**Kick-off memo: 1:72 radio-controlled model attack submarine**

We need a working model submarine for experienced modellers who run boats in garden ponds and indoor pools. It goes out as a kit through model shops, at 1,000 a year. Buyers build it with hand tools and later ask their dealer for spares. It is a premium product: finish and a dry interior come before cost, but tooling has to pay for itself at this volume.

**What it must do**
- Look like a modern attack submarine at 1:72. No particular class is asked for.
- Dive, hover and rise while standing still, since many ponds are too short for a run-up. A full change of ballast may take 20 s.
- Show the whole sail above water when surfaced at rest.
- Stay watertight at 2 m (IP68) and run for one hour on a charge at a mean draw of 20 W.
- Answer its radio at 2 m depth in fresh water.
- Come up by itself when the signal is lost or the battery runs low.

**Limits**
- It must fit a carrying box of 1,000 x 200 x 200 mm inside, whatever position its fins were left in.
- Ready to launch, it must weigh no more than 5 kg, so that one person can lower it in.
- Water is fresh or chlorinated, up to 25 °C.
- It will bump pool walls and settle on the bottom. Turning blades must not touch either.
- The owner must be able to open it for charging at the pond with one hand tool, and close it again dry.

**What it must accept**
- Hobby servos of standard size: case 40 x 20 x 37 mm, mounting holes on 48 x 10 mm, 5 V, 0.4 N m at their peak.

Processes, suppliers and the inner layout are open. Please come back with a design that says plainly which targets are met, which are missed and which need a test in the tank.

## Design

**Loads and sizes from the brief**

At 2 m the water presses with 0.02 MPa. A servo's 0.4 N m on a 10 mm horn gives 40 N in the linkage, and 46 N at 30°, where the arm shrinks to 8.7 mm. A submarine must also weigh what it displaces, so the 5 kg limit is a limit on volume.

**1. A 62 m boat, not a 110 m one.** At 1:72 a 110 m submarine is 1.53 m long and misses the box. A 62 m boat gives 866 mm, with a 110 mm hull. The 400 mm parallel body displaces 3.8 litres (π x 55² x 400). At 120 mm it would displace 4.5 litres, and the whole boat would come out near 5 kg.

**2. The hull is the dry vessel.** A flooded hull round a sealed inner tube is easier to seal, but a 100 mm ABS tube of the same length adds about 0.3 kg and takes room from the equipment. So the main hull is sealed by a bulkhead at each end; bow, tail, deck and sail flood. The hull is moulded in ABS with a core from each end. Its wall is 2.4 mm at the ends and 4.3 mm in the middle. One core from one end would leave over 6 mm at the far end. Even a long unsupported 2.4 mm tube buckles only at about 0.045 MPa (2E(t/D)³, E = 2,200 MPa).

**3. A piston tank for diving at rest.** A pump and bag would also do it, but the piston's position gives the volume directly. A 50 mm bore and 110 mm stroke move 216 ml. I estimate neutral trim at about 140 ml, which leaves some 75 g to sink with. Emptying gives 140 g of lift; the sail and its planes use roughly 40 g, and the rest raises the deck.
- Force: 0.02 MPa x 1,963 mm² = 39 N at 2 m. The drive is rated at 120 N, which leaves about 80 N for two greased O-rings and the water line.
- Drive: a 370 motor, two 4.5:1 spur stages and a captive nut on an M6 x 1 spindle. At 7.5 mm/s the stroke takes 15 s. The thread locks itself, so there is no brake.
- A solenoid valve shuts the line while the motor rests. A cam trips a switch at each end, and a motor encoder gives the place between.

**4. An X tail on two servos.** In a cross tail two fins work at a time. In an X all four do, each at 0.71 of its force: 2.8 fins' worth instead of 2. Centred, the X's lower tips end level with the keel; the same fins in a cross would reach 21 mm below it. Hard over they do reach about 16 mm below.
- Torque: at an assumed 1.5 m/s a stalled pair sees about 6.5 N, 19 mm behind the stock, or 0.12 N m. The servo is rated at 0.15 N m.
- Each pair shares a cast 316 stainless yoke that arches round the drive shaft.
- The fin links span 242 mm. A 1.6 mm wire would buckle at 10 N. A 5 x 2 mm aluminium tube of that length holds about 350 N, somewhat less with its wire ends.
- Each fin's trailing root corner stands fixed on the cone, so neighbouring fins pass each other with both pairs hard over. The gap is estimated at 0.6 mm.

The sail planes are set by hand, ±20°, since the tail controls pitch.

**5. A ducted rotor on a supported shaft.** An open propeller would touch walls. The 44.4 mm rotor sits wholly inside the duct with 0.6 to 0.8 mm at its tips. A brushed 550 motor drives a 4 mm stainless shaft directly, at 6,000 rpm and 0.045 N m. On its end bushes alone, 333 mm apart, the shaft would whirl at about 4,200 rpm. A strut at station 212 cuts the longest span to 193 mm and lifts that to at least 12,500 rpm. A dog-bone coupling takes up offset. The stator's bush takes thrust both ways.

**6. Motor heat goes into the tail water.** The motor sits in sealed air beside ABS. Its aluminium mount stands on four studs that reach through the bulkhead into the flooded tail. I estimate 60 °C at the can in 25 °C water at full throttle.

**7. One turn opens the hull.** Screws round the joint would each need a seal or a boss. A four-lug bayonet turns 35° instead, on one 95 x 2.5 mm O-ring squeezed 14%. Filling the tank compresses the hull's air: with about 2 litres inside, 0.12 bar x 7,854 mm² gives some 95 N, which the lugs take. One M3 screw, outside the seal, stops the turn. The deck over it is held by magnets.

**8. The equipment comes out as one unit.** Four M3 rods carry laser-cut ABS frames and a 6 mm aluminium gear plate. With the hull off, the rack hangs from the aft bulkhead, and an extruded keel beam keeps the rods from bending in the motor bay. Fourteen steel weights of 108 g lie on the keel rods, where they also give stability. Five slotted 21 g weights clamp on for trim.

**9. Power, radio and leads.** Three lithium-ion cells hold 11.1 V x 3 Ah = 33 Wh. The radio is on 40 MHz, because 2.4 GHz fades within decimetres of water. The pack feeds a 15 A fuse and a magnetic switch worked through the hull; the drive motor and ballast board have their own fuses. Power runs to port and signals mainly to starboard, through the frames. No lead crosses a moving joint. A 4 mm bore hose joins the bulkhead's nipple to the valve.

**Making, at 1,000 a year**
- Injection moulding for hull, bow, tail, deck, sail, fins, duct and bulkheads in ABS; rotor and front cap in PA6-GF30. The shapes are curved; whether the volume carries the moulds isn't shown yet. Draws need draft.
- Turning for brass seal housings, bronze bushes, the acetal tank cap and piston, and the shaft. Sealing bores and grooves in moulded pieces are turned afterwards.
- Laser cutting for frames and trays: flat 3 mm sheet with tabs, no moulds.
- Sawing for beam, spacers and mount; wire bending for links; milling for the gear plate.
- Bought: motors, servos, valve, switches, bearings, seals, pack, radio, speed controller, fixings.

**Assembly**
1. Bond the stuffing box, glands, nipple and studs into the aft bulkhead.
2. Slide yokes and links into the tail cone from its open end, hold them through the keel hatch and push in the fins. Bond in the shaft's strut. Screw the cone to the bulkhead, then fit gland O-rings and followers.
3. Push in duct, rotor and shaft from astern; add coupling, motor and servos.
4. Stack beam, frames, weights, tank and trays on the rods; connect hose and leads.
5. Bond the bayonet ring, fore bulkhead, bow and test port to the main hull. Strap in the pack, slide the rack into the hull, turn and lock. Test for leaks through the port under the sail, then lay on the deck.

For service, unlock the hull and draw it off; step 4 then reverses. The pack slides out to starboard.

**Check against the brief**
- Attack submarine at 1:72: met, as a 62 m boat.
- Dive, hover and rise at rest: the tank's volume suffices by estimate; to be tested.
- Box: met. 866 x 113 x 163 mm with fins centred; about 142 wide and 179 high with them hard over.
- Mass: 4.3 kg by estimate, within 5 kg; to be weighed.
- Ballast change in 20 s: met by calculation, 15 s.
- Sail clear when surfaced: to be tested. The hull will float low.
- 2 m, IP68: wall and piston force suffice; seals to be tested.
- One hour: met by calculation, 33 Wh / 20 W = 1.65 h.
- Radio at 2 m: to be tested.
- Surfacing by itself: the hardware allows it; the firmware is still to be written and tested. If power fails completely with the tank full, the locked piston keeps her down. That is unsolved: the ballast drive needs a reserve supply, or the keel a weight that drops.
- Fresh and pool water at 25 °C: to be tested. Fin shafts and yokes are 316 stainless, but the drive shaft is 304 and the link ends and pushrods are 301, which chlorine can pit; if it does, they must change to a better grade. The motor's temperature needs a run too.
- Blades clear of walls and bottom: met, they turn 10 mm inside the duct's exit.
- One hand tool: met, a screwdriver. The pack must come out to charge. Closing dry again at the pond is to be tested.
- Standard servos: met, with tray openings of 40.6 x 20.6 mm and holes on 48 x 10 mm.
- Kit for hand tools, and spares: not shown. Inserts are melted in, bushes and bearings pressed; which units come ready-made, and which are sold as spares, must be settled.
- Cost: not costed. Moulds and pieces must be quoted to see if the tooling pays for itself.

One weakness stays open: a push of roughly 20 N on a fin already on its stop may bend a shaft or link end, and she will bump walls and can settle on her lower fins. Either both get thicker, or the brief's author agrees that owners replace them; that is still to be settled. Both can be replaced, the shaft with its fin and the end with its link.

design.py (build123d, millimetres) builds the pieces and their assembly, and ends with product, the parts list, where each made piece names the folder of its shop programs. Its other words: bodies: what moves as one, the first standing still; joins: how the copies of a body hold; joints: a tree, each at 0 in the pose drawn; stops: copies that meet at the end of a range; loops: pins that close a linkage; couples: gears, screws, belts and cables; followers: pushed along until they touch; cables: drawn only; order: each copy with the way it comes from, and how far; show: about six seconds of the product at work; yearly: how many are made in a year; spec: the ratings, loads, sizes and flows of such a product; drives: what moves each axis; balances: it walks, flies, swims or balances. Part 1 of 4:

FILE: design.py
"""A 1:72 radio-controlled submarine with a dry hull, a piston tank, an X tail and a pump-jet.

Stations (x) run forward from the duct's exit. Heights (z) and offsets (y, positive to port) are taken from the shaft line.
"""

from functools import cache
from math import acos, atan2, cos, degrees, hypot, pi, radians, sin, sqrt, tan

from build123d import *


# Hull
LENGTH, HULL_R = 866, 55
RING_X = 345  # the service joint
BOW_X = 745  # the bonded joint of the bow
HULL_L = BOW_X - RING_X
WALL = 2.4
BORE_R = HULL_R - WALL
CORE_DRAFT = 0.55  # the main hull's bore narrows from both ends
BOW_OVERRUN = 4  # the bow's ellipse is widest this far behind its joint, which gives it draft
TAIL_END, TAIL_ARC, TAIL_CREST = 31, 1160, 357  # the tail is one arc of this radius
GLUE_GAP, PRESS_FIT, LEAD_IN = 0.1, 0.04, 0.5
FLOOD_D, VENT_D, KEY_HOLE_D = 6, 8, 3  # a wet vent of this size passes air under 4 mm of water
TAIL_FLOODS, TAIL_VENTS, BOW_FLOODS = (170, 230, 290), (270, 326), (765, 790, 815)
BOW_VENT = (790, 60)  # its station and its angle, on the port shoulder
HATCH_X, HATCH = 100, (40, 16)  # an opening in the keel, through which the yokes are held and tightened
RING_SEAM = 0.6  # the chamfer that marks the ring line
RAIL_ANGLE, RAIL_W, RAIL_H, RAIL_KEY = 19, 2, 3, (4, 1)  # four rails in the main hull; one ends in a key of this length and height
SPIGOT_L = 12  # of both bulkheads
TAIL_SCREW_X, TAIL_SCREW_ANGLES, LOCK_SCREW_X = RING_X - 6, (90, 240, 300), RING_X + 5  # under the deck and the keel
LOCK_PAD, LOCK_INSERT_L, LOCK_SOCKET = 8, 3, 4.4  # the lock screw seats on its own insert in the hull; its tip stands free in the socket, so the lugs take the thrust
CSK_D, CSK_SINK = 6.72, 0.15  # ISO 10642, M3
M3_CLEAR, SET_SCREW_L = 3.4, 4

# Deck
DECK_AFT, DECK_FORE, DECK_TOP, DECK_HALF = 216, 771, 61, 16.5
DECK_FULL = (345, 690)  # parallel between these stations
DECK_LEVEL, DECK_ARCS = (345, 712), (780, 280)  # level between these; it falls away on arcs aft and forward
DECK_LEAN, DECK_FOOT, DECK_WALL, DECK_BLEND = 20, 43, WALL, 3
LIMBER_X, LIMBER_L, LIMBER_TOP = (348, 644), 31, 53.2  # flood slots at the deck's foot
DECK_SLIT = (305, 0.7)  # aft of this station the deck's foot stands this far off the tail
DECK_VENTS, DECK_VENT_L = (288, 348, 470, 730), 31  # slots in the port side, open up to the roof, so that air leaves at any trim
DECK_WINDOWS = ((607, 20, 12), (658, 44, 14))  # the air under the deck leaves through these into the sail: middle, length and width
MAGNET_X, MAGNET_D, MAGNET_H, MAGNET_PAD = (378, 530, 627, 704), 12, 2, 15

# Sail and planes; a foil is (trailing edge, leading edge, thickness, land at the trailing edge)
FOIL_NOSE = 0.3  # share of the chord ahead of the thickest place
SAIL_SEAT = 0.6  # it stands this deep in the deck
SAIL_FOOT, SAIL_TOP = DECK_TOP - SAIL_SEAT, 108
SAIL_LOW, SAIL_HIGH = (553, 693, 24, 1.2), (582, 679, 21, 1.2)
SAIL_CROWN, SAIL_WALL = 45, 2
SAIL_ROOM_LOW, SAIL_ROOM_HIGH = (565, 690.6, 20, 1.6), (594, 676.6, 17, 1.6)
SAIL_PINS, SAIL_VENT_X, AIR_HOLE, SAIL_GATE_X = ((612, 78), (676, 70)), 604, 1.5, 560
SAIL_SLOT_AT, SAIL_SLOT = (640, 103), (24, 3)  # the vent in the port side
PLANE_X, PLANE_Z, PLANE_RANGE = 665, 90, 20
PLANE_ROOT_Y, PLANE_TIP_Y = 11.8, 56.5
PLANE_ROOT, PLANE_TIP, PLANE_CORNER = (635, 679, 5.4, 1), (642, 672, 3, 0.8), 3
PLANE_SOCKET, PLANE_BOSS_Y, FRICTION_CORD = 16, 6, 2.5
STOP_SCREW, STOP_RIB = (5, 5.5, 3), (2, 8)  # the screw by its length and its head's diameter and height

# X tail
FIN_ANGLES, FIN_RANGE = (45, 135, 225, 315), 30
FIN_X = 96  # the stocks lie ahead of the centre of pressure, so the fins trail
FIN_ROOT, FIN_TIP, FIN_TIP_R = (49.5, 116, 7.5, 1.2), (49.5, 91, 3.4, 0.9), 76
FIN_GAP = 0.5
FIN_HEEL = (17, 11)  # the root's trailing corner, along chord and span, stands fixed on the cone, so that neighbours pass with both pairs on their stops
HEEL_L, HEEL_T, HEEL_FOOT_R = 18, (1.7, 5.2), 12  # a heel's length and its thickness aft and forward, at this radius
STOCK_D, STOCK_FLAT, RUN_FIT = 3, 1, 0.04  # fin shafts and plane rod, with a flat this far from the axis
FIN_KEY_R, FIN_SOCKET_R, FIN_POCKET_R = 25, 44, (51, 43)  # where the shaft's flat starts, and where the shaft and the two pockets end
FIN_POCKETS = (((-27, -3.2, 2.8, 4.6), (-24, -5, 1.8, 2.2)), ((3.2, 12, 4.4, 3), (3.6, 7.5, 2.2, 1.5)))  # at the root and at their ends: from, to, and the thickness at each
FIN_BUSH_D, FIN_BUSH_R, FIN_PAD_R = 5, (19.7, 24.6), 21.3

# Pump-jet; radii are (station, radius)
DUCT_OUTSIDE = ((0, 24), (14, 26.1), (TAIL_END, 27.1))
DUCT_LIP, DUCT_EXIT_R, DUCT_THROAT_R = (36, 25.8), 23.05, 22.65
HUB_X, HUB_AFT_R, SOCKET_R, SOCKET_L = 19.5, 6.8, 6.25, 8
VANES, VANE_T = 5, (0.9, 1.8)
BLADES, ROTOR_R, BLADE_PITCH, BLADE_SWEEP = 5, 22.2, 32, 52
ROTOR_L, ROTOR_HUB_R, BLADE_Z = 11.5, 6.5, 6.5
SHAFT_D, BUSH_D, BUSH_L, BUSH_FLANGE = 4, 8, 4, (11, 1)  # every bush bears on a short land, so that it may sit half a degree out of line
STATOR_BUSH_L, STATOR_RELIEF = 20, (4.3, 16)

# Service joint; depths run forward from the ring line
SEAL_R, SEAL_PLAY, RIM_R = 50, 0.1, 45.8
GUIDE_R, GUIDE_RAMP, LOCK_HOLE = 50.7, (7.4, 9.2), 4.2  # the ring's mouth is wider, so the O-ring passes the lock screw's hole untouched
HULL_ORING, HULL_GROOVE, GROOVE_W, GROOVE_DEPTH = (95, 2.5), 10.5, 3.3, 2.15  # one greased ring of 50 Shore A, squeezed 14%: the joint turns with 1.5 N m, and breaks out with 4
NECK, NECK_R = (15.4, 20.2, 23.6), 47.2  # where the spigot starts to narrow, where the neck starts, and where it ends
LUG_R, LUG_T, LUG_ROOT_R, LUG_PLAY = 47.5, 3.2, 44.5, 0.4
LUGS, LUG_ANGLE, KEY_ANGLE, BAYONET_TURN = 4, 30, 12, 35  # the top lug and its gap are wider by KEY_ANGLE, so the hull goes on one way only
RING_LUG, RING_STOP, LUG_ENTRY = (-17, 38), (15.5, 22.5), (6, 1)  # from and to, in degrees; the ramp that draws the joint shut by its length and rise
RING_SINK, RING_RAMP, RING_SKIRT, RING_L = 0.3, (15.8, 20.3), 27, 31  # the lugs' ramps and the flared skirt lead the rack over the ring, clear of the sealing bore
WEB = (18.5, 22)
DRY_X = RING_X + WEB[1]  # the aft bulkhead's dry face
INSERT_D, INSERT_L, RIM_HOLE_L = 4, 6, 6
CUP_L, CUP_KNUCKLE, CUP_WALL = 32, 12, 2.4  # fore bulkhead

# Rack
RACK_R, SHEET_T, PLATE_T, ROD_HOLE = 47, 3, 6, 3.2
PLATE_BREAK = 0.8  # on both edges of the gear plate's rim
TOP_RODS, KEEL_RODS = ((32, 28), (-32, 28)), ((10.7, -34.5), (-10.7, -34.5))
KEEL_D, KEEL_L, KEEL_BORE, KEEL_COUNTS = 21, 41, 3.5, (4, 3)  # weights on each keel rod, in the tank bay and the battery bay
# The keel beam is the motor bay's shear web: with the hull off it carries the rack, so the rods don't bend. Its sleeves take the two keel rods.
BEAM_Z, BEAM_FLANGES, BEAM_T, BEAM_SLEEVE, BEAM_BLEND = (-44, -22), (8, 16), 2, 6, 0.5  # the heights and widths of its lower and upper flange
TRIM_D, TRIM_L, TRIM_SCREW_L = 19, 13, 6  # 21 g each; they clamp anywhere on the keel beam's sleeves and on the trim pin
TRIM_X, TRIM_COUNTS = 450, (1, 2, 2)  # on the port sleeve, the starboard sleeve and the pin, which have room for 7, 7 and 3; so set, she hangs level and is neutral with the tank two thirds full
TRIM_PIN, TRIM_PIN_AT = (BEAM_SLEEVE, 50), (-25, -9.5)
SPACER_D, AFT_FRAME_X = 5, 476
M3_WASHER = (3.2, 7, 0.5)  # ISO 7089; one lies wherever a spacer or a frame nut meets ABS: the nuts' 0.2 N m give 330 N, and 11 MPa under it
PLATE_X = AFT_FRAME_X + SHEET_T + KEEL_COUNTS[0] * KEEL_L
FORE_BAY_X = PLATE_X + PLATE_T
FORE_FRAME_X = FORE_BAY_X + KEEL_COUNTS[1] * KEEL_L
BAY_L = {"motor": AFT_FRAME_X - DRY_X, "tank": KEEL_COUNTS[0] * KEEL_L, "battery": KEEL_COUNTS[1] * KEEL_L}
SPACER_L = {bay: BAY_L[bay] - washers * M3_WASHER[2] for bay, washers in zip(BAY_L, (2, 1, 1))}
FRAME_ROD_L, SLOT_PLAY, END_PLAY = 420, 0.2, 0.3
SERVO_TRAY_Z, SIDE_TRAY_Z, BATTERY_TRAY_Z, GUARD_Z, BOARD_TRAY_Z = 8.5, -18.5, -23.5, -0.5, 20  # undersides
SERVO_TAB, SIDE_TAB, BATTERY_TAB, BOARD_TAB = (37, 42), (32, 39), (22, 32), (9, 17)  # from and to, in y
SHELF_Y, SHELF, SHELF_SCREW = 37.5, (12, 10, 2.5), 7.5  # each servo tray is screwed to a shelf on the aft bulkhead, this far from its face
NUT_TRAP = (5.7, 4)  # the width and depth of the channel under a shelf, which stiffens it and holds the M3 nut
SIDE_TRAY_Y, BATTERY_TRAY_Y, BOARD_TRAY_Y = (29, 43), 40, (-30, 20)
FRAME_WAY, PLATE_WAY = (38.5, -6), (39.8, -9.2)  # the cables' holes on each side of the aft frame and the gear plate
CABLE_HOLE, VALVE_HOLE, GROMMET = 9, 22, (7, 12, 1)  # the valve passes its hole with its leads; the grommet by its bore and its flanges

# Shaft line
SHAFT_X, SHAFT_FLAT, SHAFT_STUD = (0.5, 376), 1.5, (3, 6.5)
SHAFT_TIP, TIP_CONE, TIP_FLAT_L = 7, 15, 5.5  # the tip is as thin as the motor's shaft: its flat passes inside the seal's lip, and a cone of this angle opens the lip
WASHER_T = 0.8  # nylon thrust washers
END_FLOAT = 0.15
ROTOR_X = HUB_X - BUSH_FLANGE[1] - WASHER_T - ROTOR_L
DRIVE_PIN, DRIVE_PIN_DEPTH = (1.5, 10), 1.25
DRIVE_PIN_X = ROTOR_X + ROTOR_L - DRIVE_PIN_DEPTH
COLLAR_X, SHAFT_COLLAR, PLANE_COLLAR = HUB_X + STATOR_BUSH_L + WASHER_T + END_FLOAT, (10, 6), (10, 8)
BOX_D, BOX_L, BOX_HEAD, BOX_BORE, LIP_SEAL = 14, 14, (17, 1.5), 6.5, (10, 4)
STRUT_X, STRUT_W, STRUT_HUB_D, STRUT_ANGLES = 212, 6, 15, (90, 210, 330)  # a third bush lifts the shaft's whirling speed to 14,000 rpm
COUPLING_X, COUPLING_GAP, COUPLING_BORE = 384, 2, 3.2  # the middle of the dog-bone coupling, the gap between its cups, and their bore
COUPLING_D, COUPLING_L, COUPLING_SOCKET, COUPLING_SLOT, COUPLING_SCREW = 10, 13.5, (6, 6.5), (2.5, 6), 10  # a cup; socket and slot by width and depth
BONE_SPAN, BONE_FLOAT, BONE_WAIST, BONE_PLAY = 9, 1.2, 4, 0.2  # it slides this far each way, and takes an offset of 0.5 mm between the two shafts
BONE_L = COUPLING_GAP + 2 * (COUPLING_SOCKET[1] - BONE_FLOAT)
MOUNT_H, MOUNT_W, MOUNT_T, MOUNT_LEG_Y, MOUNT_FOOT_Y = 37.5, 32, 3, 16, 31
MOUNT_SCREW_Y, MOUNT_SCREW_Z, MOUNT_PEG_D = 26, 9, 3
# The mount stands clear of the ABS on four studs that reach into the flooded tail, with heat-sink paste under its feet and under the motor.
# At full throttle in water of 25 C the can stays near 60 C and the studs near 35 C; with weed on the rotor the studs reach 50 C.
STUD_D, STUD_L, STUD_HEAD, STUD_THREAD, STUD_BOSS = 8, 30, (10, 1.5), 7, 9
MOUNT_X = DRY_X + STUD_HEAD[1]
MOTOR_X = MOUNT_X + MOUNT_H
# Motors: can's diameter and length, pilot's diameter and length, shaft's diameter and length, distance of the two M3 holes
MOTOR_550, MOTOR_370 = (36, 57, 13, 4, 3.17, 14.5, 25), (24.4, 31, 6.4, 2, 2, 14, 17)
MOTOR_FLAT, ENCODER_L = 1.2, 10
ARMATURE_COLLAR, ARMATURE_PLAY = (6, 3), 0.1

# Steering
CRANK = 10  # of yoke and servo horn alike
YOKE_HUB, YOKE_BACK, YOKE_PLATE, YOKE_HALF_T, YOKE_BOSS = (14.5, 19.5), -3, (4.5, 8), 3, 4.5
YOKE_ARCH_Z, YOKE_ARCH_R, YOKE_WEB, YOKE_BORE = 5.1, 2.6, 3.2, 3.05
YOKE_SWING = YOKE_HUB[0] - 0.8  # the arch stays within this radius, clear of the other yoke's hub and shaft
TONGUE_T, WIRE_D, WIRE_HOLE, WIRE_BEND, Z_STEP, Z_TAIL = 2, 1.6, 1.7, 2, 3.2, 5.2
WIRE_MOUTH = 2.9  # the metal eyes are countersunk from both sides, so that a Z-bend passes
LINK_TUBE, LINK_END_L, LINK_LAP = (2, 5), 35, 20  # each fin link is a tube that buckles at 300 N, with two wire ends bonded in
EYE_D, EYE_L, EYE_PIN, EYE_TONGUE, EYE_THREAD, EYE_GRIP = 4, 15, 12.8, 5.5, 7, 6
PUSHROD_D, PUSHROD_L, PUSHROD_THREAD = 2, 48.8, 9  # its nuts meet the gland with the fins at 32 degrees
GLAND_D, GLAND_L, GLAND_HEAD, GLAND_BORE, GLAND_ORING = 6, 10, (9, 11), 4.5, (2, 1.5)
GLAND_ROOM, GLAND_THREAD, GLAND_MOUTH = 3.8, (6, 0.5, 4.7), (6.2, 1.2)  # M6 x 0.5 and its depth; the mouth takes the run-out of the follower's thread
GLAND_CORE, GLAND_CONE = (5.5, 5.5), 20  # the thread's core by diameter and depth: the O-rings pass it untouched, and a cone of this angle leads them into their seat
GLAND_FUNNEL = 3.8  # leads the pushrod in from the wet side
FOLLOWER_L, FOLLOWER_NOSE, FOLLOWER_FLANGE, RUN_OUT = GLAND_HEAD[1] - GLAND_ROOM, (4.4, 2.8), (GLAND_HEAD[0], 2), 1.1
SERVO_X, SERVO_Y, SERVO_LINK_L = 426, 31.5, 26.3  # the output shafts; the bay between the cases takes a 42 mm can
STOPPER, STOPPER_STUD, STOPPER_SCREW_L = (5.5, 6.4), (2, 4.4), 3  # the linkage stopper on each horn: its barrel and its M2 stud
SERVO_CASE, SERVO_SHAFT_OFF, SERVO_BELOW, SERVO_HOLES, SERVO_EAR = (40, 20, 37), 10, 27, (48, 10), (54, 2.5)  # standard servo
SERVO_Z, HORN_Z = SERVO_TRAY_Z - SERVO_EAR[1], 15  # the servos hang under their trays and come out downward; the horn is measured from the ears' underside
PUSHROD_Y, PUSHROD_Z = SERVO_Y - CRANK, SERVO_Z + HORN_Z
DRY_EYE_X = SERVO_X - SERVO_LINK_L - EYE_PIN
WET_EYE_X = DRY_EYE_X + 2 * EYE_GRIP - PUSHROD_L
CRANK_Y = -YOKE_HUB[0] + TONGUE_T / 2
LINK_RUN = WET_EYE_X - EYE_PIN - FIN_X
LINK_RISE = (PUSHROD_Z + PUSHROD_Y) / sqrt(2) - CRANK
LINK_OFFSET = (PUSHROD_Z - PUSHROD_Y) / sqrt(2) - CRANK_Y

# Piston tank: 50 x 110 mm, 216 ml
TANK_Z, TANK_BORE, BARREL_D, STROKE, FILLED = 10, 50, 56, 110, 100
TANK_X, CAP_D, AFT_CAP_T, AFT_CAP_SPIGOT, CAP_PILOT = 480, 68, 4, 8, (10, 4)
CAP_GROOVE = 6.5
BARREL_X, BARREL_L = TANK_X + AFT_CAP_T, 141
FRONT_CAP_X, FRONT_CAP_T, FRONT_CAP_SPIGOT, POST_D, POST_SEAT = BARREL_X + BARREL_L, 3, 6, 6, 1.5
TIE_R, TIE_ANGLES, TIE_ROD_L = 30.5, (55, 175, 295), 180
TANK_ORING, TANK_GROOVE_R, TANK_PLAY = (45, 2.5), 23, 0.15
PISTON_L, PISTON_GROOVES, PISTON_THREAD, PISTON_BOSS = 14, (2, 8.7), 12, (14, 4)
OVERRUN = 1.5  # left between the piston and each cap at the stroke's end
PISTON_X = BARREL_X + AFT_CAP_SPIGOT + OVERRUN + FILLED
SPINDLE_D, SPINDLE_L, SPINDLE_GRIP, SPINDLE_PITCH = 6, 168, 10.5, 1
BEARING = (10, 19, 5)  # 6800
BEARING_LIP_D, JOURNAL_D = 17, 10.01
NUT_X, NUT_L, NUT_SEAT_D, NUT_COLLAR, NUT_THREAD = FRONT_CAP_X + FRONT_CAP_T - BEARING[2], 24.65, 12.6, (15, 11.5, 13), 12
PINION_TEETH, WHEEL_TEETH, FINE, COARSE, GEAR_SHIFT, BACKLASH = 12, 54, 0.5, 0.8, 0.3, 0.08  # two stages of 4.5 : 1
WHEEL_W, IDLER_STEPS, IDLER_PIN, PINION_W = 6, (7.2, 11.2, 14.4), (3, 20), 6
IDLER_ANGLE, PINION_ANGLE = -27, 63
CAM_T, CAM_NOSE_Y, CAM_Z, GUIDE_Y, GUIDE_D, GUIDE_L = 6, -9, (-6, 8.6), 13, 3, 132
CAM_X = FORE_BAY_X + 6.5 + FILLED  # its middle
SWITCH_BODY, SWITCH_HOLES, SWITCH_PIVOT, SWITCH_ROLLER = (20, 10, 6.4), 9.5, (-8, 7.8), (8.5, 14.1, 2.4)
SWITCH_PRESSED, SWITCH_REACH = 12.7, 7.4  # from a switch's holes to the cam's nose and middle at the stroke's end; its roller trips at 14.5 +/- 0.8, and the tray's play is 0.5
SWITCH_Y = CAM_NOSE_Y - SWITCH_PRESSED
SWITCH_X = (CAM_X - FILLED + SWITCH_REACH, CAM_X - FILLED + STROKE - SWITCH_REACH)

# Water line and test port
WATER_Z, WATER_BORE = 29, 3
NIPPLE_D, NIPPLE_L, NIPPLE_COLLAR, BARB_D, BARB_BEAD, BARB_L = 5, 9, (8, 2), 4.4, 4.9, 10
VALVE_D, VALVE_L, VALVE_STUD = 16, 35, (5, 10)
HOSE = (4, 7)
PAD_H = 0.7  # of the seats on the hull's crown
TEST_PORT_X, TEST_PORT, TEST_PORT_HEAD = 660, (8, 3.5), (12, 2.5)  # under the sail; an M5 barb is screwed in for the leak test
TEST_PLUG, TEST_SEAL, TEST_SEAL_ROOM = (5, 6, 9.5, 3.7), (5, 1), (7.6, 0.8)
HOSE_X = (DRY_X + NIPPLE_COLLAR[1] + 0.5, TANK_X - VALVE_L - 0.5)

# Electrics: (x of the aft end, y of the middle) and (length, width, height)
BATTERY_AT, BATTERY = (FORE_FRAME_X - 70, -11), (70, 56, 19.5)  # three 18650 cells, against the fore frame; they slide out to starboard
STRAP_Z, STRAP_W, STRAP_T = -11.5, 12, 1.5
PLUG_AT, PLUG = (717, 31), (24, 8, 16)
FUSE_AT, MOTOR_FUSE_AT, BOARD_FUSE_AT, FUSE = (672, 32), (486, 36), (599, 36), (22, 11, 9)
MAIN_SWITCH_AT, MAIN_SWITCH = (596, 36), (28, 12, 14)
TERMINAL_AT, TERMINAL = (562, 36), (16, 12, 16)
ESC_AT, ESC = (514, 36), (38, 14, 26)
RECEIVER_AT, RECEIVER = (530, -36), (34, 11, 22)
AERIAL_WAY, AERIAL_AT = (-38, 20), (-26, 35)  # it runs aft through the first, and forward in a tube through the second
AERIAL_TUBE, AERIAL_X = (1.6, 3), (395, 780)
BOARD_X, BOARD, BOARD_HOLES, BOARD_LIFT = 730, (72, 38, 1.6), (64, 30), 5  # BOARD_X is its middle
# The board's sockets, no two alike: middle (x, y), poles and their pitch. The valve's row runs across the board, the others along it.
BOARD_PLUGS = {"motor": (-20.8, 13, 6, 2), "supply": (-9, 13, 2, 2.5), "valve": (-31, 0, 2, 2), "receiver": (-19, -13, 3, 2), "switches": (-3.5, -13, 4, 2.5)}
POWER_WIRE, THIN_WIRE, WIRE_RISER, WIRE_ARCH = 2.6, 1.3, 23, 41.5  # 16 and 24 AWG; leads rise beside the board at this y, to this z


LOW = (Align.CENTER, Align.CENTER, Align.MIN)
HIGH = (Align.CENTER, Align.CENTER, Align.MAX)


def polar(r, angle, centre=(0, 0)):
    return centre[0] + r * cos(radians(angle)), centre[1] + r * sin(radians(angle))


def tail_r(x, inset=0):
    """The tail cone's radius at station x, inset under its skin."""
    return HULL_R - sqrt(TAIL_ARC**2 - (RING_X - TAIL_CREST) ** 2) + sqrt((TAIL_ARC - inset) ** 2 - (x - TAIL_CREST) ** 2)


def tail_arc(x0, x1, inset=0):
    return [(x, tail_r(x, inset)) for x in (x0, (x0 + x1) / 2, x1)]


def bow_axes(inset=0):
    """The half axes of the bow's ellipse."""
    a = LENGTH - BOW_X + BOW_OVERRUN
    return a - inset, HULL_R / sqrt(1 - (BOW_OVERRUN / a) ** 2) - inset


def bow_r(x, inset=0):
    a, b = bow_axes(inset)
    return b * sqrt(1 - ((x - BOW_X + BOW_OVERRUN) / a) ** 2)


def bore_r(depth):
    """The main hull's bore at this depth from either end."""
    return BORE_R - depth * tan(radians(CORE_DRAFT))


def radial(x, r, angle):
    """A place at station x and radius r whose z points outward, at this angle from port toward the top."""
    return Plane((x, *polar(r, angle)), (1, 0, 0), (0, *polar(1, angle))).location


def foil(plane, sizes, side=0, origin=0):
    """A foil section, or its half on one side: an elliptic nose and an arc to the land. The plane's x = 0 lies at station origin."""
    tail, nose, half, land = sizes[0] - origin, sizes[1] - origin, sizes[2] / 2, sizes[3] / 2
    thickest = nose - FOIL_NOSE * (nose - tail)
    with BuildSketch(plane) as section:
        with BuildLine():
            EllipticalCenterArc((thickest, 0), nose - thickest, half, start_angle=0 if side > 0 else -90, arc_size=90 if side else 180)
            for way in (side,) if side else (1, -1):
                TangentArc((thickest, way * half), (tail, way * land), tangent=(-1, 0))
            if side:
                Polyline((tail, side * land), (tail, 0), (nose, 0))
            else:
                Line((tail, -land), (tail, land))
        make_face()
    return section.sketch


def d_section(plane, d, flat):
    """A round with one flat, on the plane's +x side."""
    with BuildSketch(plane) as section:
        Circle(d / 2)
        with Locations((flat, 0)):
            Rectangle(d, d, align=(Align.MIN, Align.CENTER), mode=Mode.SUBTRACT)
    return section.sketch


def half_section(points):
    """The half section (radius, z) of a round piece."""
    with BuildSketch(Plane.XZ) as section:
        Polygon(*points, align=None)
    return section.sketch


def sector(points, start, angle):
    """A half section swept about z, from the angle start."""
    return revolve(half_section(points).rotate(Axis.Z, start), Axis.Z, angle, mode=Mode.PRIVATE)


def gear_outline(module, teeth, shift, z=0):
    """Involute teeth of 20 degrees, one of them on +x."""
    pitch_r, pressure = module * teeth / 2, radians(20)
    base_r, tip_r, root_r = pitch_r * cos(pressure), pitch_r + module * (1 + shift), pitch_r - module * (1.25 - shift)
    involute = lambda angle: tan(angle) - angle
    thick = module * (pi / 2 + 2 * shift * tan(pressure)) - BACKLASH
    half = lambda r: degrees(thick / (2 * pitch_r) + involute(pressure) - involute(acos(min(base_r / r, 1))))
    foot_r = max(base_r, root_r)
    flank = (foot_r, (foot_r + tip_r) / 2, tip_r)
    with BuildSketch(Plane.XY.offset(z)) as outline:
        with BuildLine():
            for middle in [k * 360 / teeth for k in range(teeth)]:
                for way in (-1, 1):
                    ThreePointArc(*[polar(r, middle + way * half(r)) for r in flank])
                    if foot_r > root_r:
                        Line(*[polar(r, middle + way * half(foot_r)) for r in (root_r, foot_r)])
                Line(*[polar(tip_r, middle + way * half(tip_r)) for way in (-1, 1)])
                Line(polar(root_r, middle + half(foot_r)), polar(root_r, middle + 360 / teeth - half(foot_r)))
        make_face()
    return outline.sketch


def gear_distance(module):
    return module * (PINION_TEETH + WHEEL_TEETH) / 2


def rims(part, radius):
    """A piece's round edges of one radius."""
    return [edge for edge in part.edges().filter_by(GeomType.CIRCLE) if abs(edge.radius - radius) < 1e-6]


def rim(part, radius, z):
    return [edge for edge in rims(part, radius) if abs(edge.arc_center.Z - z) < 1e-6]


TANK_AT = (0, TANK_Z)
IDLER_AT = polar(gear_distance(COARSE), IDLER_ANGLE, TANK_AT)
TANK_MOTOR_AT = polar(gear_distance(FINE), PINION_ANGLE, IDLER_AT)
TIES = [polar(TIE_R, angle, TANK_AT) for angle in TIE_ANGLES]
RODS = TOP_RODS + KEEL_RODS
GLANDS = ((-PUSHROD_Y, PUSHROD_Z), (PUSHROD_Y, PUSHROD_Z))
MOUNT_SCREWS = [(a * MOUNT_SCREW_Y, b * MOUNT_SCREW_Z) for a in (1, -1) for b in (1, -1)]
MOUNT_PEGS = ((MOUNT_SCREW_Y, 0), (-MOUNT_SCREW_Y, 0))
SERVO_MIDDLE = SERVO_SHAFT_OFF - SERVO_CASE[0] / 2
SERVO_SCREWS = [(SERVO_MIDDLE + a * SERVO_HOLES[0] / 2, b * SERVO_HOLES[1] / 2) for a in (-1, 1) for b in (-1, 1)]
BOARD_SCREWS = [(a * BOARD_HOLES[0] / 2, b * BOARD_HOLES[1] / 2) for a in (-1, 1) for b in (-1, 1)]
SWITCH_SCREWS = [(x + way * SWITCH_HOLES / 2, SWITCH_Y) for x in SWITCH_X for way in (-1, 1)]
FRAME_WAYS, PLATE_WAYS = [((-y, z), (y, z)) for y, z in (FRAME_WAY, PLATE_WAY)]
COLLAR_SCREW_X = COLLAR_X + SHAFT_COLLAR[1] / 2
FORE_TABS = [(BATTERY_TAB, BATTERY_TRAY_Z), (BOARD_TAB, GUARD_Z), (BOARD_TAB, BOARD_TRAY_Z)]
PLATE_TABS = [(SIDE_TAB, SIDE_TRAY_Z), *FORE_TABS]
HUB_R = sum(YOKE_HUB) / 2
# The yokes' set screws lie across the fins' shafts and point down: a place on each shaft's axis, with z toward the screw's socket
YOKE_SCREWS = [Plane((FIN_X, *polar(HUB_R, angle)), (1, 0, 0), (0, *polar(1, way))).location for angle, way in zip(FIN_ANGLES, (315, 225, 315, 225))]


# The skin

def hatch_outline():
    with BuildSketch() as outline:
        with Locations((HATCH_X, 0)):
            SlotOverall(*HATCH)
    return outline.sketch


def fin_heel():
    """The fixed corner of a fin, along +y; its top lies one gap under the fin."""
    on_root, on_edge = [corner + Vector(FIN_X, 0) for corner in heel_line()]
    slope = (on_root.Y - on_edge.Y) / (on_root.X - on_edge.X)
    aft, fore = FIN_ROOT[0], FIN_ROOT[0] + HEEL_L
    with BuildPart() as heel:
        with BuildSketch(Plane((0, HEEL_FOOT_R, 0), (1, 0, 0), (0, 1, 0))):
            Polygon((aft, -HEEL_T[0] / 2), (fore, -HEEL_T[1] / 2), (fore, HEEL_T[1] / 2), (aft, HEEL_T[0] / 2), align=None)
        extrude(amount=HEEL_L, taper=1)
        with BuildSketch():
            Polygon(*[(x, tail_r(x, WALL / 2)) for x in (aft, fore)], *[(x, on_edge.Y + slope * (x - on_edge.X) - FIN_GAP * hypot(1, slope)) for x in (fore, aft)], align=None)
        extrude(amount=HEEL_T[1], both=True, mode=Mode.INTERSECT)
    return heel.part


def tail_body():
    """The tail cone as moulded."""
    socket_x, heel = TAIL_END + SOCKET_L, fin_heel()
    with BuildPart() as cone:
        with BuildSketch():
            with BuildLine():
                outside = ThreePointArc(*tail_arc(TAIL_END, RING_X))
                inside = ThreePointArc(*tail_arc(socket_x + 2, RING_X, WALL))
                Line(outside @ 1, inside @ 1)
                Polyline(outside @ 0, (TAIL_END, SOCKET_R), (socket_x - 1, SOCKET_R), inside @ 0)
            make_face()
        revolve(axis=Axis.X)
        add([heel.rotate(Axis.X, angle) for angle in FIN_ANGLES])
        for angle in FIN_ANGLES:  # pads for the fins' bushes
            with BuildSketch(Plane.XY.rotated((angle, 0, 0))):
                Polygon((FIN_X - 11, tail_r(FIN_X - 11, WALL / 2)), (FIN_X - 11, FIN_PAD_R - 0.2), (FIN_X + 4.5, FIN_PAD_R), (FIN_X + 4.5, tail_r(FIN_X + 4.5, WALL / 2) - 0.4), align=None)
            extrude(amount=4, both=True)
        for angles, stop_x, height, run in ((FIN_ANGLES, RING_X - SPIGOT_L, 1.3, 50), (STRUT_ANGLES, STRUT_X, 4, 36)):  # ribs on which the bulkhead and the shaft's strut stop
            for angle in angles:
                with BuildSketch(Plane.XY.rotated((angle, 0, 0))):
                    Polygon((stop_x - run, tail_r(stop_x - run, WALL - 0.2)), (stop_x, tail_r(stop_x, WALL + height)), (stop_x, tail_r(stop_x, WALL / 2)), align=None)
                extrude(amount=0.8, both=True)
        extrude(hatch_outline(), HULL_R, dir=(0, 0, -1), mode=Mode.SUBTRACT)
    return cone.part


def tail_holes():
    """Stations, diameter and angle of the floods, the vents and the way to the collar's set screw."""
    return (TAIL_FLOODS, FLOOD_D, 270), (TAIL_VENTS, VENT_D, 90), ((COLLAR_SCREW_X,), KEY_HOLE_D, 270)


def key_holes():
    """The ways to the upper fins' set screws; the hatch is the way to the lower ones."""
    return [place * Pos(0, 0, tail_r(FIN_X) - 1) for place in YOKE_SCREWS[:2]]


def make_tail_cone():
    with BuildPart() as cone:
        add(tail_body())
        with Locations(*[radial(FIN_X, HULL_R, a) for a in FIN_ANGLES]):
            Cylinder(FIN_BUSH_D / 2, HULL_R - FIN_BUSH_R[0], align=HIGH, mode=Mode.SUBTRACT)
        for stations, d, angle in tail_holes():
            with Locations(*[radial(x, tail_r(x), angle) for x in stations]):
                Hole(d / 2, 2 * WALL)
        with Locations(*key_holes()):
            Hole(M3_CLEAR / 2, 6 * WALL)
        with Locations(*[radial(TAIL_SCREW_X, tail_r(TAIL_SCREW_X) - CSK_SINK, a) for a in TAIL_SCREW_ANGLES]):
            CounterSinkHole(M3_CLEAR / 2, CSK_D / 2, 2 * WALL, 90)
    return cone.part


def hull_body():
    """The main hull as moulded, with x = 0 at the service joint."""
    root_r, fore_end, (key_l, key_h) = BORE_R + 0.5, HULL_L - SPIGOT_L, RAIL_KEY
    rail = [(RING_L, bore_r(RING_L) - RAIL_H + 1), *[(x, bore_r(min(x, HULL_L - x)) - RAIL_H) for x in (RING_L + 2.5, HULL_L / 2, fore_end)], (fore_end, root_r)]
    key = [(RING_L - key_l, root_r), *[(x, bore_r(x) - key_h) for x in (RING_L - key_l, RING_L)]]
    with BuildPart() as hull:
        with BuildSketch():
            Polygon((0, BORE_R), (HULL_L / 2, bore_r(HULL_L / 2)), (HULL_L, BORE_R), (HULL_L, HULL_R), (RING_SEAM, HULL_R), (0, HULL_R - RING_SEAM), align=None)
        revolve(axis=Axis.X)
        for k in range(LUGS):  # the rack slides on the rails, and the bayonet ring and the fore bulkhead stop on their ends
            with BuildSketch(Plane.XY.rotated((RAIL_ANGLE + k * 360 / LUGS, 0, 0))):
                Polygon(*rail, *([(RING_L, root_r)] if k else key), align=None)
            extrude(amount=RAIL_W / 2, both=True)
        with Locations(*[(x - RING_X, 0, HULL_R) for x in (*MAGNET_X, TEST_PORT_X)]):  # seats for the deck's magnets and the test port
            Cylinder(MAGNET_PAD / 2, 2 * PAD_H)
        with Locations((LOCK_SCREW_X - RING_X, 0, HULL_R)):
            Cylinder(LOCK_PAD / 2, 2 * PAD_H)
        with Locations(*[(x - RING_X, 0, HULL_R) for x in MAGNET_X]):
            Cylinder(MAGNET_D / 2 + GLUE_GAP / 2, MAGNET_H, align=LOW, mode=Mode.SUBTRACT)
    return hull.part


def make_main_hull():
    with BuildPart() as hull:
        add(hull_body())
        with Locations((LOCK_SCREW_X - RING_X, 0, HULL_R + PAD_H)):
            Hole(INSERT_D / 2, 2 * WALL)
        with Locations((TEST_PORT_X - RING_X, 0, HULL_R + PAD_H)):
            Hole((TEST_PORT[0] + GLUE_GAP) / 2, 3 * WALL)
    return hull.part


def bow_solid(inset=0):
    """The bow's form, with x = 0 at its joint."""
    with BuildPart() as form:
        with BuildSketch():
            with Locations((-BOW_OVERRUN, 0)):
                Ellipse(*bow_axes(inset))
            Rectangle(LENGTH, LENGTH, align=Align.MIN, mode=Mode.INTERSECT)
        revolve(axis=Axis.X)
    return form.part


def bow_body():
    """The bow as moulded."""
    with BuildPart() as bow:
        add(bow_solid())
        add(bow_solid(WALL), mode=Mode.SUBTRACT)
    return bow.part


def bow_holes():
    """The places of the floods and the vent."""
    return [radial(x - BOW_X, bow_r(x) + 2, angle) for x, angle in (*[(x, 270) for x in BOW_FLOODS], BOW_VENT)]


def make_bow():
    with BuildPart() as bow:
        add(bow_body())
        with Locations(*bow_holes()):
            Hole(FLOOD_D / 2, 4 * WALL)
    return bow.part


@cache
def hull_envelope(gap):
    """The hull's form under the deck, grown by a gap."""
    aft, fore = DECK_AFT - 40, DECK_FORE + 40
    with BuildPart() as form:
        with BuildSketch():
            with BuildLine():
                tail = ThreePointArc(*[(x, r + gap) for x, r in tail_arc(aft, RING_X)])
                bow = ThreePointArc(*[(x, bow_r(x) + gap) for x in (BOW_X, (BOW_X + DECK_FORE) / 2, DECK_FORE + 5)])
                Line(tail @ 1, bow @ 0)
                Polyline(bow @ 1, (fore, bow_r(fore)), (fore, 0), (aft, 0), tail @ 0)
            make_face()
        revolve(axis=Axis.X)
    return form.part


def deck_plan(z, inset):
    """The port side of the deck's outline at height z, closed beyond the middle: an ogive aft, an ellipse forward."""
    drop = DECK_TOP - z
    half, tip = DECK_HALF + drop * tan(radians(DECK_LEAN)) - inset, 0.8
    aft, fore = DECK_AFT + 4 - 0.4 * drop + 7 * inset, DECK_FORE - 2 + 0.4 * drop - 1.5 * inset
    with BuildSketch(Plane.XY.offset(z)) as plan:
        with BuildLine():
            TangentArc((DECK_FULL[0], half), (aft, tip), tangent=(-1, 0))
            Line((DECK_FULL[0], half), (DECK_FULL[1], half))
            EllipticalCenterArc((DECK_FULL[1], 0), fore - DECK_FULL[1], half, start_angle=0, arc_size=90)
            Polyline((fore, 0), (fore, -DECK_HALF), (aft, -DECK_HALF), (aft, tip))
        make_face()
    return plan.sketch


def deck_profile(inset):
    """All that lies under the deck's top, seen from the side."""
    top, reach = DECK_TOP - inset, (DECK_AFT - 10, DECK_FORE + 10)
    with BuildSketch(Plane.XZ) as profile:
        with BuildLine():
            ends = [TangentArc((level, top), (x, top - arc + sqrt(arc**2 - (x - level) ** 2)), tangent=(x - level, 0)) @ 1 for level, x, arc in zip(DECK_LEVEL, reach, DECK_ARCS)]
            Line((DECK_LEVEL[0], top), (DECK_LEVEL[1], top))
            Polyline(ends[0], (reach[0], 0), (reach[1], 0), ends[1])
        make_face()
    return profile.sketch


def deck_vents():
    """The rooms of the vents: from the middle out to port, under the roof. Their ends have draft."""
    with BuildPart() as vents:
        with BuildSketch(Plane.XZ):
            with Locations(*[(x, DECK_FOOT) for x in DECK_VENTS]):
                Trapezoid(DECK_VENT_L, DECK_TOP - DECK_FOOT, 88, align=(Align.CENTER, Align.MIN))
        extrude(amount=-HULL_R)
        extrude(deck_profile(DECK_WALL), HULL_R, both=True, mode=Mode.INTERSECT)
    return vents.part


@cache
def deck_solid(inset=0):
    """The deck's form before the hull is taken out of it."""
    with BuildPart() as form:
        loft([deck_plan(z, inset) for z in (DECK_FOOT, DECK_TOP + 1)], ruled=True)
        extrude(deck_profile(inset), HULL_R, both=True, mode=Mode.INTERSECT)
        if not inset:
            top_faces = [face for face in form.faces() if face.normal_at().Z > 0.8]
            fillet([edge for face in top_faces for edge in face.edges() if edge.center().Y > 0 and edge.bounding_box().size.X > 1], DECK_BLEND)
        split(bisect_by=Plane.XZ, keep=Keep.BOTTOM)
        mirror(about=Plane.XZ)
    return form.part


def deck_slit():
    """The room under the deck's aft end."""
    end_x, gap = DECK_SLIT
    with BuildPart() as slit:
        with BuildSketch():
            with BuildLine():
                tail = ThreePointArc(*[(x, r + gap) for x, r in tail_arc(DECK_AFT - 10, end_x)])
                Polyline(tail @ 1, (end_x + 10, tail_r(end_x + 10) - 0.5), (end_x + 10, 0), (DECK_AFT - 10, 0), tail @ 0)
            make_face()
        revolve(axis=Axis.X)
    return slit.part


def make_deck():
    with BuildPart() as deck:
        add(deck_solid())
        add(deck_solid(DECK_WALL), mode=Mode.SUBTRACT)
        add(hull_envelope(GLUE_GAP), mode=Mode.SUBTRACT)
        add(deck_slit(), mode=Mode.SUBTRACT)
        with Locations(*[(x, 0, LIMBER_TOP) for x in LIMBER_X]):
            Box(LIMBER_L, HULL_R, 6, align=HIGH, mode=Mode.SUBTRACT)
        add(deck_vents(), mode=Mode.SUBTRACT)
        with Locations(*[(x, 0, HULL_R + 2 * MAGNET_H) for x in MAGNET_X]):  # each socket holds one magnet and goes over its mate
            Cylinder(MAGNET_PAD / 2, MAGNET_H + 1, align=HIGH)
            Cylinder(MAGNET_D / 2 + 2 * GLUE_GAP, MAGNET_H + 1, align=HIGH, mode=Mode.SUBTRACT)
        tail, nose, thickness, land = SAIL_LOW
        extrude(foil(Plane.XY.offset(SAIL_FOOT), (tail - GLUE_GAP, nose + GLUE_GAP, thickness + 2 * GLUE_GAP, land + 2 * GLUE_GAP)), amount=2 * SAIL_SEAT, dir=(0, 0, 1), mode=Mode.SUBTRACT)
        with BuildSketch(Plane.XY.offset(SAIL_FOOT)):
            for x, length, width in DECK_WINDOWS:
                with Locations((x, 0)):
                    SlotOverall(length, width)
        extrude(amount=-2 * DECK_WALL, mode=Mode.SUBTRACT)
        with Locations((SAIL_GATE_X, 0, SAIL_FOOT)):  # clears the gate marks on the sail's foot
            Box(5, 2.8, 0.6, align=HIGH, mode=Mode.SUBTRACT)
    return deck.part


def sail_solid(side, low, high, inset=0):
    """Half of the sail's form, with x = 0 on the planes' axis."""
    with BuildPart() as form:
        loft([foil(Plane.XY.offset(z), sizes, side, PLANE_X) for z, sizes in ((SAIL_FOOT, low), (SAIL_TOP + 0.5, high))], ruled=True)
        with BuildSketch(Plane.YZ):
            with Locations((0, SAIL_TOP - SAIL_CROWN)):
                Circle(SAIL_CROWN - inset)
        extrude(amount=LENGTH, both=True, mode=Mode.INTERSECT)
    return form.part


def sail_core(side):
    """The form that runs through the middle of the sail's wall."""
    between = lambda outer, inner: [(a + b) / 2 for a, b in zip(outer, inner)]
    return sail_solid(side, between(SAIL_LOW, SAIL_ROOM_LOW), between(SAIL_HIGH, SAIL_ROOM_HIGH), SAIL_WALL / 2)


def sail_half(side):
    """The port half (side 1) carries the pins, the starboard half their sockets."""
    outer = sail_solid(side, SAIL_LOW, SAIL_HIGH)
    across = lambda x, z, y=0: Plane((x, side * y, z), (1, 0, 0), (0, side, 0))
    with BuildPart() as bosses:
        with Locations(across(0, PLANE_Z, PLANE_BOSS_Y)):
            Cone(4.2, 4.4, 10, align=LOW)
        for way in (1, -1):  # ribs that stop the head of the collar's screw, end on
            with BuildSketch(across(0, PLANE_Z).rotated((0, way * PLANE_RANGE, 0))):
                with Locations((-STOCK_FLAT - STOP_SCREW[0] - STOP_SCREW[2] / 2, -way * side * (STOP_SCREW[1] + STOP_RIB[1]) / 2)):
                    Rectangle(*STOP_RIB)
            extrude(amount=12, taper=-0.7)
        with Locations(*[across(x - PLANE_X, z) for x, z in SAIL_PINS]):
            Cone(2.1, 2.3, 12, align=LOW)
        add(sail_core(side), mode=Mode.INTERSECT)
    with BuildPart() as half:
        add(outer)
        add(sail_solid(side, SAIL_ROOM_LOW, SAIL_ROOM_HIGH, SAIL_WALL), mode=Mode.SUBTRACT)
        add(bosses.part)
        with Locations(*[across(x - PLANE_X, z) for x, z in SAIL_PINS]):
            if side > 0:
                Cylinder(0.9, 2, align=HIGH)
            else:
                Cylinder(1, 2.8, align=LOW, mode=Mode.SUBTRACT)
        with Locations(across(0, PLANE_Z)):
            Cylinder(STOCK_D / 2 + 0.05, HULL_R, align=LOW, mode=Mode.SUBTRACT)
        with Locations((SAIL_VENT_X - PLANE_X, 0, SAIL_TOP)):
            Hole(AIR_HOLE / 2, 2 * SAIL_WALL)
        if side > 0:
            with BuildSketch(across(SAIL_SLOT_AT[0] - PLANE_X, SAIL_SLOT_AT[1])):
                SlotOverall(*SAIL_SLOT)
            extrude(amount=HULL_R, mode=Mode.SUBTRACT)
    return half.part


def make_sail_port():
    return sail_half(1)


def make_sail_starboard():
    return sail_half(-1)


def span_plane(y):
    """The plane of a foil section at y along the span."""
    return Plane((0, y, 0), (1, 0, 0), (0, -1, 0))


def make_sail_plane():
    corners = [(sizes[1] - PLANE_X + 0.05, y) for y, sizes in ((PLANE_ROOT_Y, PLANE_ROOT), (PLANE_TIP_Y, PLANE_TIP))]
    with BuildPart() as plane:
        loft([foil(span_plane(y), sizes, origin=PLANE_X) for y, sizes in ((PLANE_ROOT_Y, PLANE_ROOT), (PLANE_TIP_Y, PLANE_TIP))], ruled=True)
        with BuildSketch() as plan:  # rounds the tip's leading corner
            Polygon(*corners, (-HULL_R, PLANE_TIP_Y), (-HULL_R, 0), (corners[0][0], 0), align=None)
            fillet(plan.vertices().sort_by_distance((*corners[1], 0))[0], PLANE_CORNER)
        extrude(amount=PLANE_ROOT[2], both=True, mode=Mode.INTERSECT)
        extrude(d_section(Plane((0, PLANE_ROOT_Y, 0), (-1, 0, 0), (0, 1, 0)), STOCK_D + GLUE_GAP, STOCK_FLAT + GLUE_GAP / 2), amount=PLANE_SOCKET, mode=Mode.SUBTRACT)
    return plane.part


def fin_root_plane():
    """The fin's root follows the cone's tangent at mid chord; its x = 0 lies on the fin's axis."""
    mid = (FIN_ROOT[0] + FIN_ROOT[1]) / 2
    slope = tail_r(mid + 0.5) - tail_r(mid - 0.5)
    return Plane((0, tail_r(mid) + FIN_GAP + slope * (FIN_X - mid), 0), (1, slope, 0), (slope, -1, 0))


def heel_line():
    """Where a fin's lower aft edge leaves its root, and where it meets the trailing edge."""
    root, (along, up) = fin_root_plane(), FIN_HEEL
    tail = (FIN_ROOT[0] - FIN_X) / root.x_dir.X
    return root.from_local_coords((tail + along, 0)), root.from_local_coords((tail, 0)) + Vector(0, up)


def make_fin():
    root, (on_root, on_edge) = fin_root_plane(), heel_line()
    on_slope = lambda tail, nose, *rest: ((tail - FIN_X) / root.x_dir.X, (nose - FIN_X) / root.x_dir.X, *rest)
    with BuildPart() as fin:
        loft([foil(root, on_slope(*FIN_ROOT)), foil(span_plane(FIN_TIP_R), FIN_TIP, origin=FIN_X)], ruled=True)
        extrude(d_section(Plane((0, FIN_SOCKET_R, 0), (1, 0, 0), (0, -1, 0)), STOCK_D + GLUE_GAP, STOCK_FLAT + GLUE_GAP / 2), amount=FIN_SOCKET_R, mode=Mode.SUBTRACT)
        for pocket, end_r in zip(FIN_POCKETS, FIN_POCKET_R):  # cored out from the root
            for place, (aft, fore, aft_t, fore_t) in zip((root.offset(0.1), span_plane(end_r)), pocket):
                with BuildSketch(place):
                    Polygon((aft, -aft_t / 2), (fore, -fore_t / 2), (fore, fore_t / 2), (aft, aft_t / 2), align=None)
            loft(ruled=True, mode=Mode.SUBTRACT)
        with BuildSketch():  # the heel's room
            Polygon(2 * on_root - on_edge, 2 * on_edge - on_root, (on_edge.X - FIN_HEEL[0], 0), align=None)
        extrude(amount=FIN_ROOT[2], both=True, mode=Mode.SUBTRACT)
    return fin.part


def duct_body():
    """The duct with its stator, before the bush's seat is made."""
    with BuildPart() as duct:
        with BuildSketch(Plane.YZ.offset(HUB_X + 0.5)) as trailing:
            Rectangle(VANE_T[0], DUCT_THROAT_R + 1, align=(Align.CENTER, Align.MIN))
        with BuildSketch(Plane.YZ.offset(TAIL_END)) as leading:
            Rectangle(VANE_T[1], DUCT_THROAT_R + 1.2, align=(Align.CENTER, Align.MIN))
        vane = loft(ruled=True)
        for k in range(1, VANES):
            add(vane.rotate(Axis.X, k * 360 / VANES))
        with BuildSketch():
            with BuildLine():
                outside = ThreePointArc(*DUCT_OUTSIDE)
                nose_x, nose_r = DUCT_LIP
                lip = TangentArc(outside @ 1, (nose_x - 0.3, nose_r + 0.6), tangent=(1, -0.015))
                mouth = TangentArc((TAIL_END, DUCT_THROAT_R), (nose_x - 0.2, nose_r - 0.8), tangent=(1, 0.015))
                ThreePointArc(lip @ 1, (nose_x + 0.2, nose_r - 0.1), mouth @ 1)
                Polyline(outside @ 0, (0, DUCT_EXIT_R), mouth @ 0)
            make_face()
            spigot_r, spigot_x = SOCKET_R - GLUE_GAP / 2, TAIL_END + SOCKET_L
            Polygon((HUB_X, 0), (spigot_x, 0), (spigot_x, spigot_r - LEAD_IN), (spigot_x - LEAD_IN, spigot_r - 0.07), (TAIL_END, spigot_r), (TAIL_END, tail_r(TAIL_END)), (HUB_X, HUB_AFT_R), align=None)
        revolve(axis=Axis.X)
    return duct.part


def make_duct():
    with BuildPart() as duct:
        add(duct_body())
        with Locations(Plane.YZ.offset(HUB_X)):
            Cylinder(BUSH_D / 2, STATOR_BUSH_L, align=LOW, mode=Mode.SUBTRACT)
    return duct.part

# Bulkheads and bayonet. Round pieces are built about z, which points forward in the boat; their x is then the boat's y.

def bulkhead_passages():
    """What is bonded through the aft bulkhead: place, diameter, and the length of its boss."""
    return [((0, 0), BOX_D, 12), *[(spot, GLAND_D, GLAND_L - 1) for spot in GLANDS], ((0, WATER_Z), NIPPLE_D, NIPPLE_L - 1), *[(spot, STUD_D, STUD_BOSS) for spot in MOUNT_SCREWS]]


def shelf_section(z):
    """A servo tray's shelf at z from the dry face: a channel, with draft all round."""
    (_, width, thickness), (trap_w, trap_h), lean = SHELF, NUT_TRAP, z * tan(radians(CORE_DRAFT))
    with BuildSketch(Plane.XY.offset(WEB[1] + z)) as channel:
        with Locations((0, SERVO_TRAY_Z - lean)):
            Rectangle(width - 2 * lean, thickness + trap_h - 2 * lean, align=(Align.CENTER, Align.MAX))
        with Locations((0, SERVO_TRAY_Z - thickness + lean)):
            Rectangle(trap_w + 2 * lean, trap_h, align=(Align.CENTER, Align.MAX), mode=Mode.SUBTRACT)
    return channel.sketch


def aft_bulkhead_body(turned=True):
    """With z = 0 at the ring line. Before turning, its hull spigot is plain and has stock."""
    tail_fit = lambda depth: tail_r(RING_X + depth, WALL) - GLUE_GAP
    spigot_r, guide_r, lug_top = SEAL_R - SEAL_PLAY, GUIDE_R - SEAL_PLAY, NECK[2] + LUG_T
    inside = [(0, WEB[1]), (0, WEB[0]), (RIM_R - 1.5, WEB[0]), (RIM_R, WEB[0] - 1.5), (RIM_R + 0.8, -0.5), (RIM_R + 2.5, -3), (RIM_R + 2.65, -SPIGOT_L)]
    tail_spigot = [(tail_fit(-SPIGOT_L) - LEAD_IN, -SPIGOT_L), (tail_fit(-SPIGOT_L), LEAD_IN - SPIGOT_L), (tail_fit(0), 0)]
    if turned:
        hull_spigot = [(guide_r, 0), (guide_r, GUIDE_RAMP[0] - 0.4), (spigot_r, GUIDE_RAMP[1] - 0.4), (spigot_r, NECK[0]), (NECK_R, NECK[1]), (NECK_R, WEB[1])]
        lug = [(LUG_ROOT_R, WEB[1]), (NECK_R, WEB[1]), (NECK_R, NECK[2]), (spigot_r, NECK[2]), (spigot_r, lug_top - LEAD_IN), (spigot_r - LEAD_IN, lug_top), (LUG_ROOT_R + 0.1, lug_top)]
    else:
        hull_spigot = [(guide_r + 0.35, 0), (guide_r + 0.25, GUIDE_RAMP[0]), (spigot_r + 0.4, GUIDE_RAMP[1]), (spigot_r + 0.25, NECK[0] + 0.3), (NECK_R + 0.3, NECK[1] + 0.3), (NECK_R + 0.28, WEB[1])]
        lug = [(LUG_ROOT_R, WEB[1]), (NECK_R, NECK[0]), (spigot_r + 0.25, NECK[0]), (spigot_r + 0.15, lug_top), (LUG_ROOT_R + 0.1, lug_top)]
    lugs = [sector(lug, k * 360 / LUGS - LUG_ANGLE / 2 - wider, LUG_ANGLE + wider) for k, wider in enumerate((0, KEY_ANGLE, 0, 0))]
    shelf = loft([shelf_section(z) for z in (0, SHELF[0])], ruled=True, mode=Mode.PRIVATE)
    with BuildPart() as bulkhead:
        revolve(half_section(inside + tail_spigot + hull_spigot), Axis.Z)
        add(lugs)
        with GridLocations(2 * SHELF_Y, 0, 2, 1):
            add(shelf)
        for at, d, depth in bulkhead_passages() + [(at, INSERT_D, INSERT_L + 3) for at in RODS]:
            with Locations((*at, WEB[1])):
                Cone(d / 2 + 1.9, d / 2 + 2.1, depth, align=HIGH)
        for at in TOP_RODS:  # ties these bosses to the rim
            with BuildSketch(Plane.XY.offset(WEB[0])):
                with PolarLocations(RIM_R - 1, 1, degrees(atan2(at[1], at[0]))):
                    Rectangle(3.5, 7)
            extrude(amount=WEB[1] - WEB[0] - INSERT_L - 3, taper=1)
        with BuildSketch(Plane.XY.offset(WEB[0])):  # ribs on the wet side
            with PolarLocations((RIM_R + BOX_D / 2 + 2) / 2, 4, 22.5):
                Rectangle(RIM_R - BOX_D / 2, 2)
        extrude(amount=-5, taper=1)
        with Locations(*[(*at, WEB[1]) for at in MOUNT_PEGS]):
            Cone(MOUNT_PEG_D / 2 - 0.07, MOUNT_PEG_D / 2 - 0.13, STUD_HEAD[1] + MOUNT_T - 0.5, align=LOW)
        for at, d, depth in bulkhead_passages():
            with Locations((*at, WEB[1])):
                Cone((d + GLUE_GAP) / 2, (d + GLUE_GAP) / 2 + depth * tan(radians(CORE_DRAFT)), depth, align=HIGH, mode=Mode.SUBTRACT)
        with Locations(*[(*at, WEB[1]) for at in RODS]):
            Cone(INSERT_D / 2 - 0.05, INSERT_D / 2 + 0.02, INSERT_L + 1, align=HIGH, mode=Mode.SUBTRACT)
    return bulkhead.part


def on_rim(x, r, angle):
    """A place on the aft bulkhead's rim, in its own coordinates."""
    return Plane((*polar(r, angle), x - RING_X), (0, 0, 1), (*polar(1, angle), 0)).location


RIM_INSERTS = [on_rim(TAIL_SCREW_X, tail_r(TAIL_SCREW_X, WALL) - GLUE_GAP - 0.1, angle) for angle in TAIL_SCREW_ANGLES]
LOCK_SOCKET_AT = on_rim(LOCK_SCREW_X, GUIDE_R, 90)
SHELF_HOLES = [Plane((side * SHELF_Y, SERVO_TRAY_Z, WEB[1] + SHELF_SCREW), z_dir=(0, 1, 0)).location for side in (1, -1)]


def make_aft_bulkhead():
    with BuildPart() as bulkhead:
        add(aft_bulkhead_body())
        with Locations((0, 0, HULL_GROOVE)):
            add(tube(2 * (SEAL_R - GROOVE_DEPTH), 2 * HULL_R, GROOVE_W), mode=Mode.SUBTRACT)
        for places, d in ((RIM_INSERTS, INSERT_D), ([LOCK_SOCKET_AT], LOCK_SOCKET), (SHELF_HOLES, M3_CLEAR)):
            with Locations(*places):
                Hole(d / 2, RIM_HOLE_L)
    return bulkhead.part


def drafted_sector(points, angle):
    """A half section swept about z from the x axis, with draft on both its ends."""
    low, high = min(z for _, z in points), max(z for _, z in points)
    with BuildPart() as piece:
        revolve(half_section(points), Axis.Z)
        with BuildSketch(Plane.XY.offset(low - 1)):
            Polygon((0, 0), (2 * HULL_R, 0), polar(2 * HULL_R, angle), align=None)
        extrude(amount=high - low + 2, taper=1, mode=Mode.INTERSECT)
    return piece.part


def ring_lug(angle, stock):
    """One of the ring's lugs, from the x axis over this angle. It starts with the entry ramp."""
    face, (entry_l, entry_rise) = NECK[2] - LUG_PLAY, LUG_ENTRY
    start = RING_RAMP[0] - 1.2 * stock
    ramp = [(SEAL_R - 1.6 * stock, start), (LUG_R, RING_RAMP[1] - 2 * stock)]
    with BuildPart() as lug:
        add(drafted_sector([(SEAL_R + 1, start), *ramp, (LUG_R + 0.05, face - LEAD_IN), (LUG_R + LEAD_IN, face), (SEAL_R + 1, face)], angle))
        with BuildSketch(Plane.YZ):
            Polygon((0, face - entry_rise), (entry_l, face), (0, face), align=None)
        extrude(amount=HULL_R, dir=(1, 0, 0), mode=Mode.SUBTRACT)
    return lug.part


def bayonet_ring_body(stock=0):
    """With z = 0 at the ring line. Before boring, it has stock in its bore."""
    end_r, (key_l, key_h) = bore_r(RING_L) - GLUE_GAP, RAIL_KEY
    outside = [(SEAL_R + 0.15, RING_SKIRT), (end_r - 0.9, RING_L), (end_r - 0.3, RING_L), (end_r, RING_L - LEAD_IN), (bore_r(RING_SINK) - GLUE_GAP, RING_SINK)]
    if stock:
        step = RING_RAMP[0] - 1.2 * stock
        bore = [(GUIDE_R - stock, RING_SINK), (GUIDE_R - 1.4 * stock, GUIDE_RAMP[0]), (SEAL_R - stock, GUIDE_RAMP[1]), (SEAL_R - 1.6 * stock, step), (SEAL_R, step)]
    else:
        bore = [(GUIDE_R + LEAD_IN, RING_SINK), (GUIDE_R, RING_SINK + LEAD_IN), (GUIDE_R, GUIDE_RAMP[0]), (SEAL_R, GUIDE_RAMP[1]), (SEAL_R, RING_RAMP[0])]
    stop = [(LUG_R + 0.1, NECK[2] - 2), (SEAL_R + 0.9, NECK[2] - 2), (end_r - 0.6, RING_L), (SEAL_R - 0.2, RING_L), (LUG_R + 0.2, RING_SKIRT - 1)]
    lugs = [ring_lug(RING_LUG[1] - RING_LUG[0] - shorter, stock).rotate(Axis.Z, k * 360 / LUGS + RING_LUG[0]) for k, shorter in enumerate((KEY_ANGLE, 0, 0, 0))]
    stops = [drafted_sector(stop, RING_STOP[1] - RING_STOP[0]).rotate(Axis.Z, k * 360 / LUGS + RING_STOP[0]) for k in range(LUGS)]
    with BuildPart() as ring:
        revolve(half_section(bore + outside), Axis.Z)
        add(lugs)
        add(stops)
        with BuildSketch(Plane.XY.offset(RING_L - key_l - END_PLAY)):  # takes the hull's key
            with PolarLocations(end_r, 1, RAIL_ANGLE):
                Rectangle(2 * key_h, RAIL_W + SLOT_PLAY)
        extrude(amount=2 * key_l, taper=-CORE_DRAFT, mode=Mode.SUBTRACT)
    return ring.part


def make_bayonet_ring():
    with BuildPart() as ring:
        add(bayonet_ring_body())
        with Locations(Plane((0, BORE_R, LOCK_SCREW_X - RING_X), z_dir=(0, 1, 0))):
            Hole(LOCK_HOLE / 2, 4)
    return ring.part
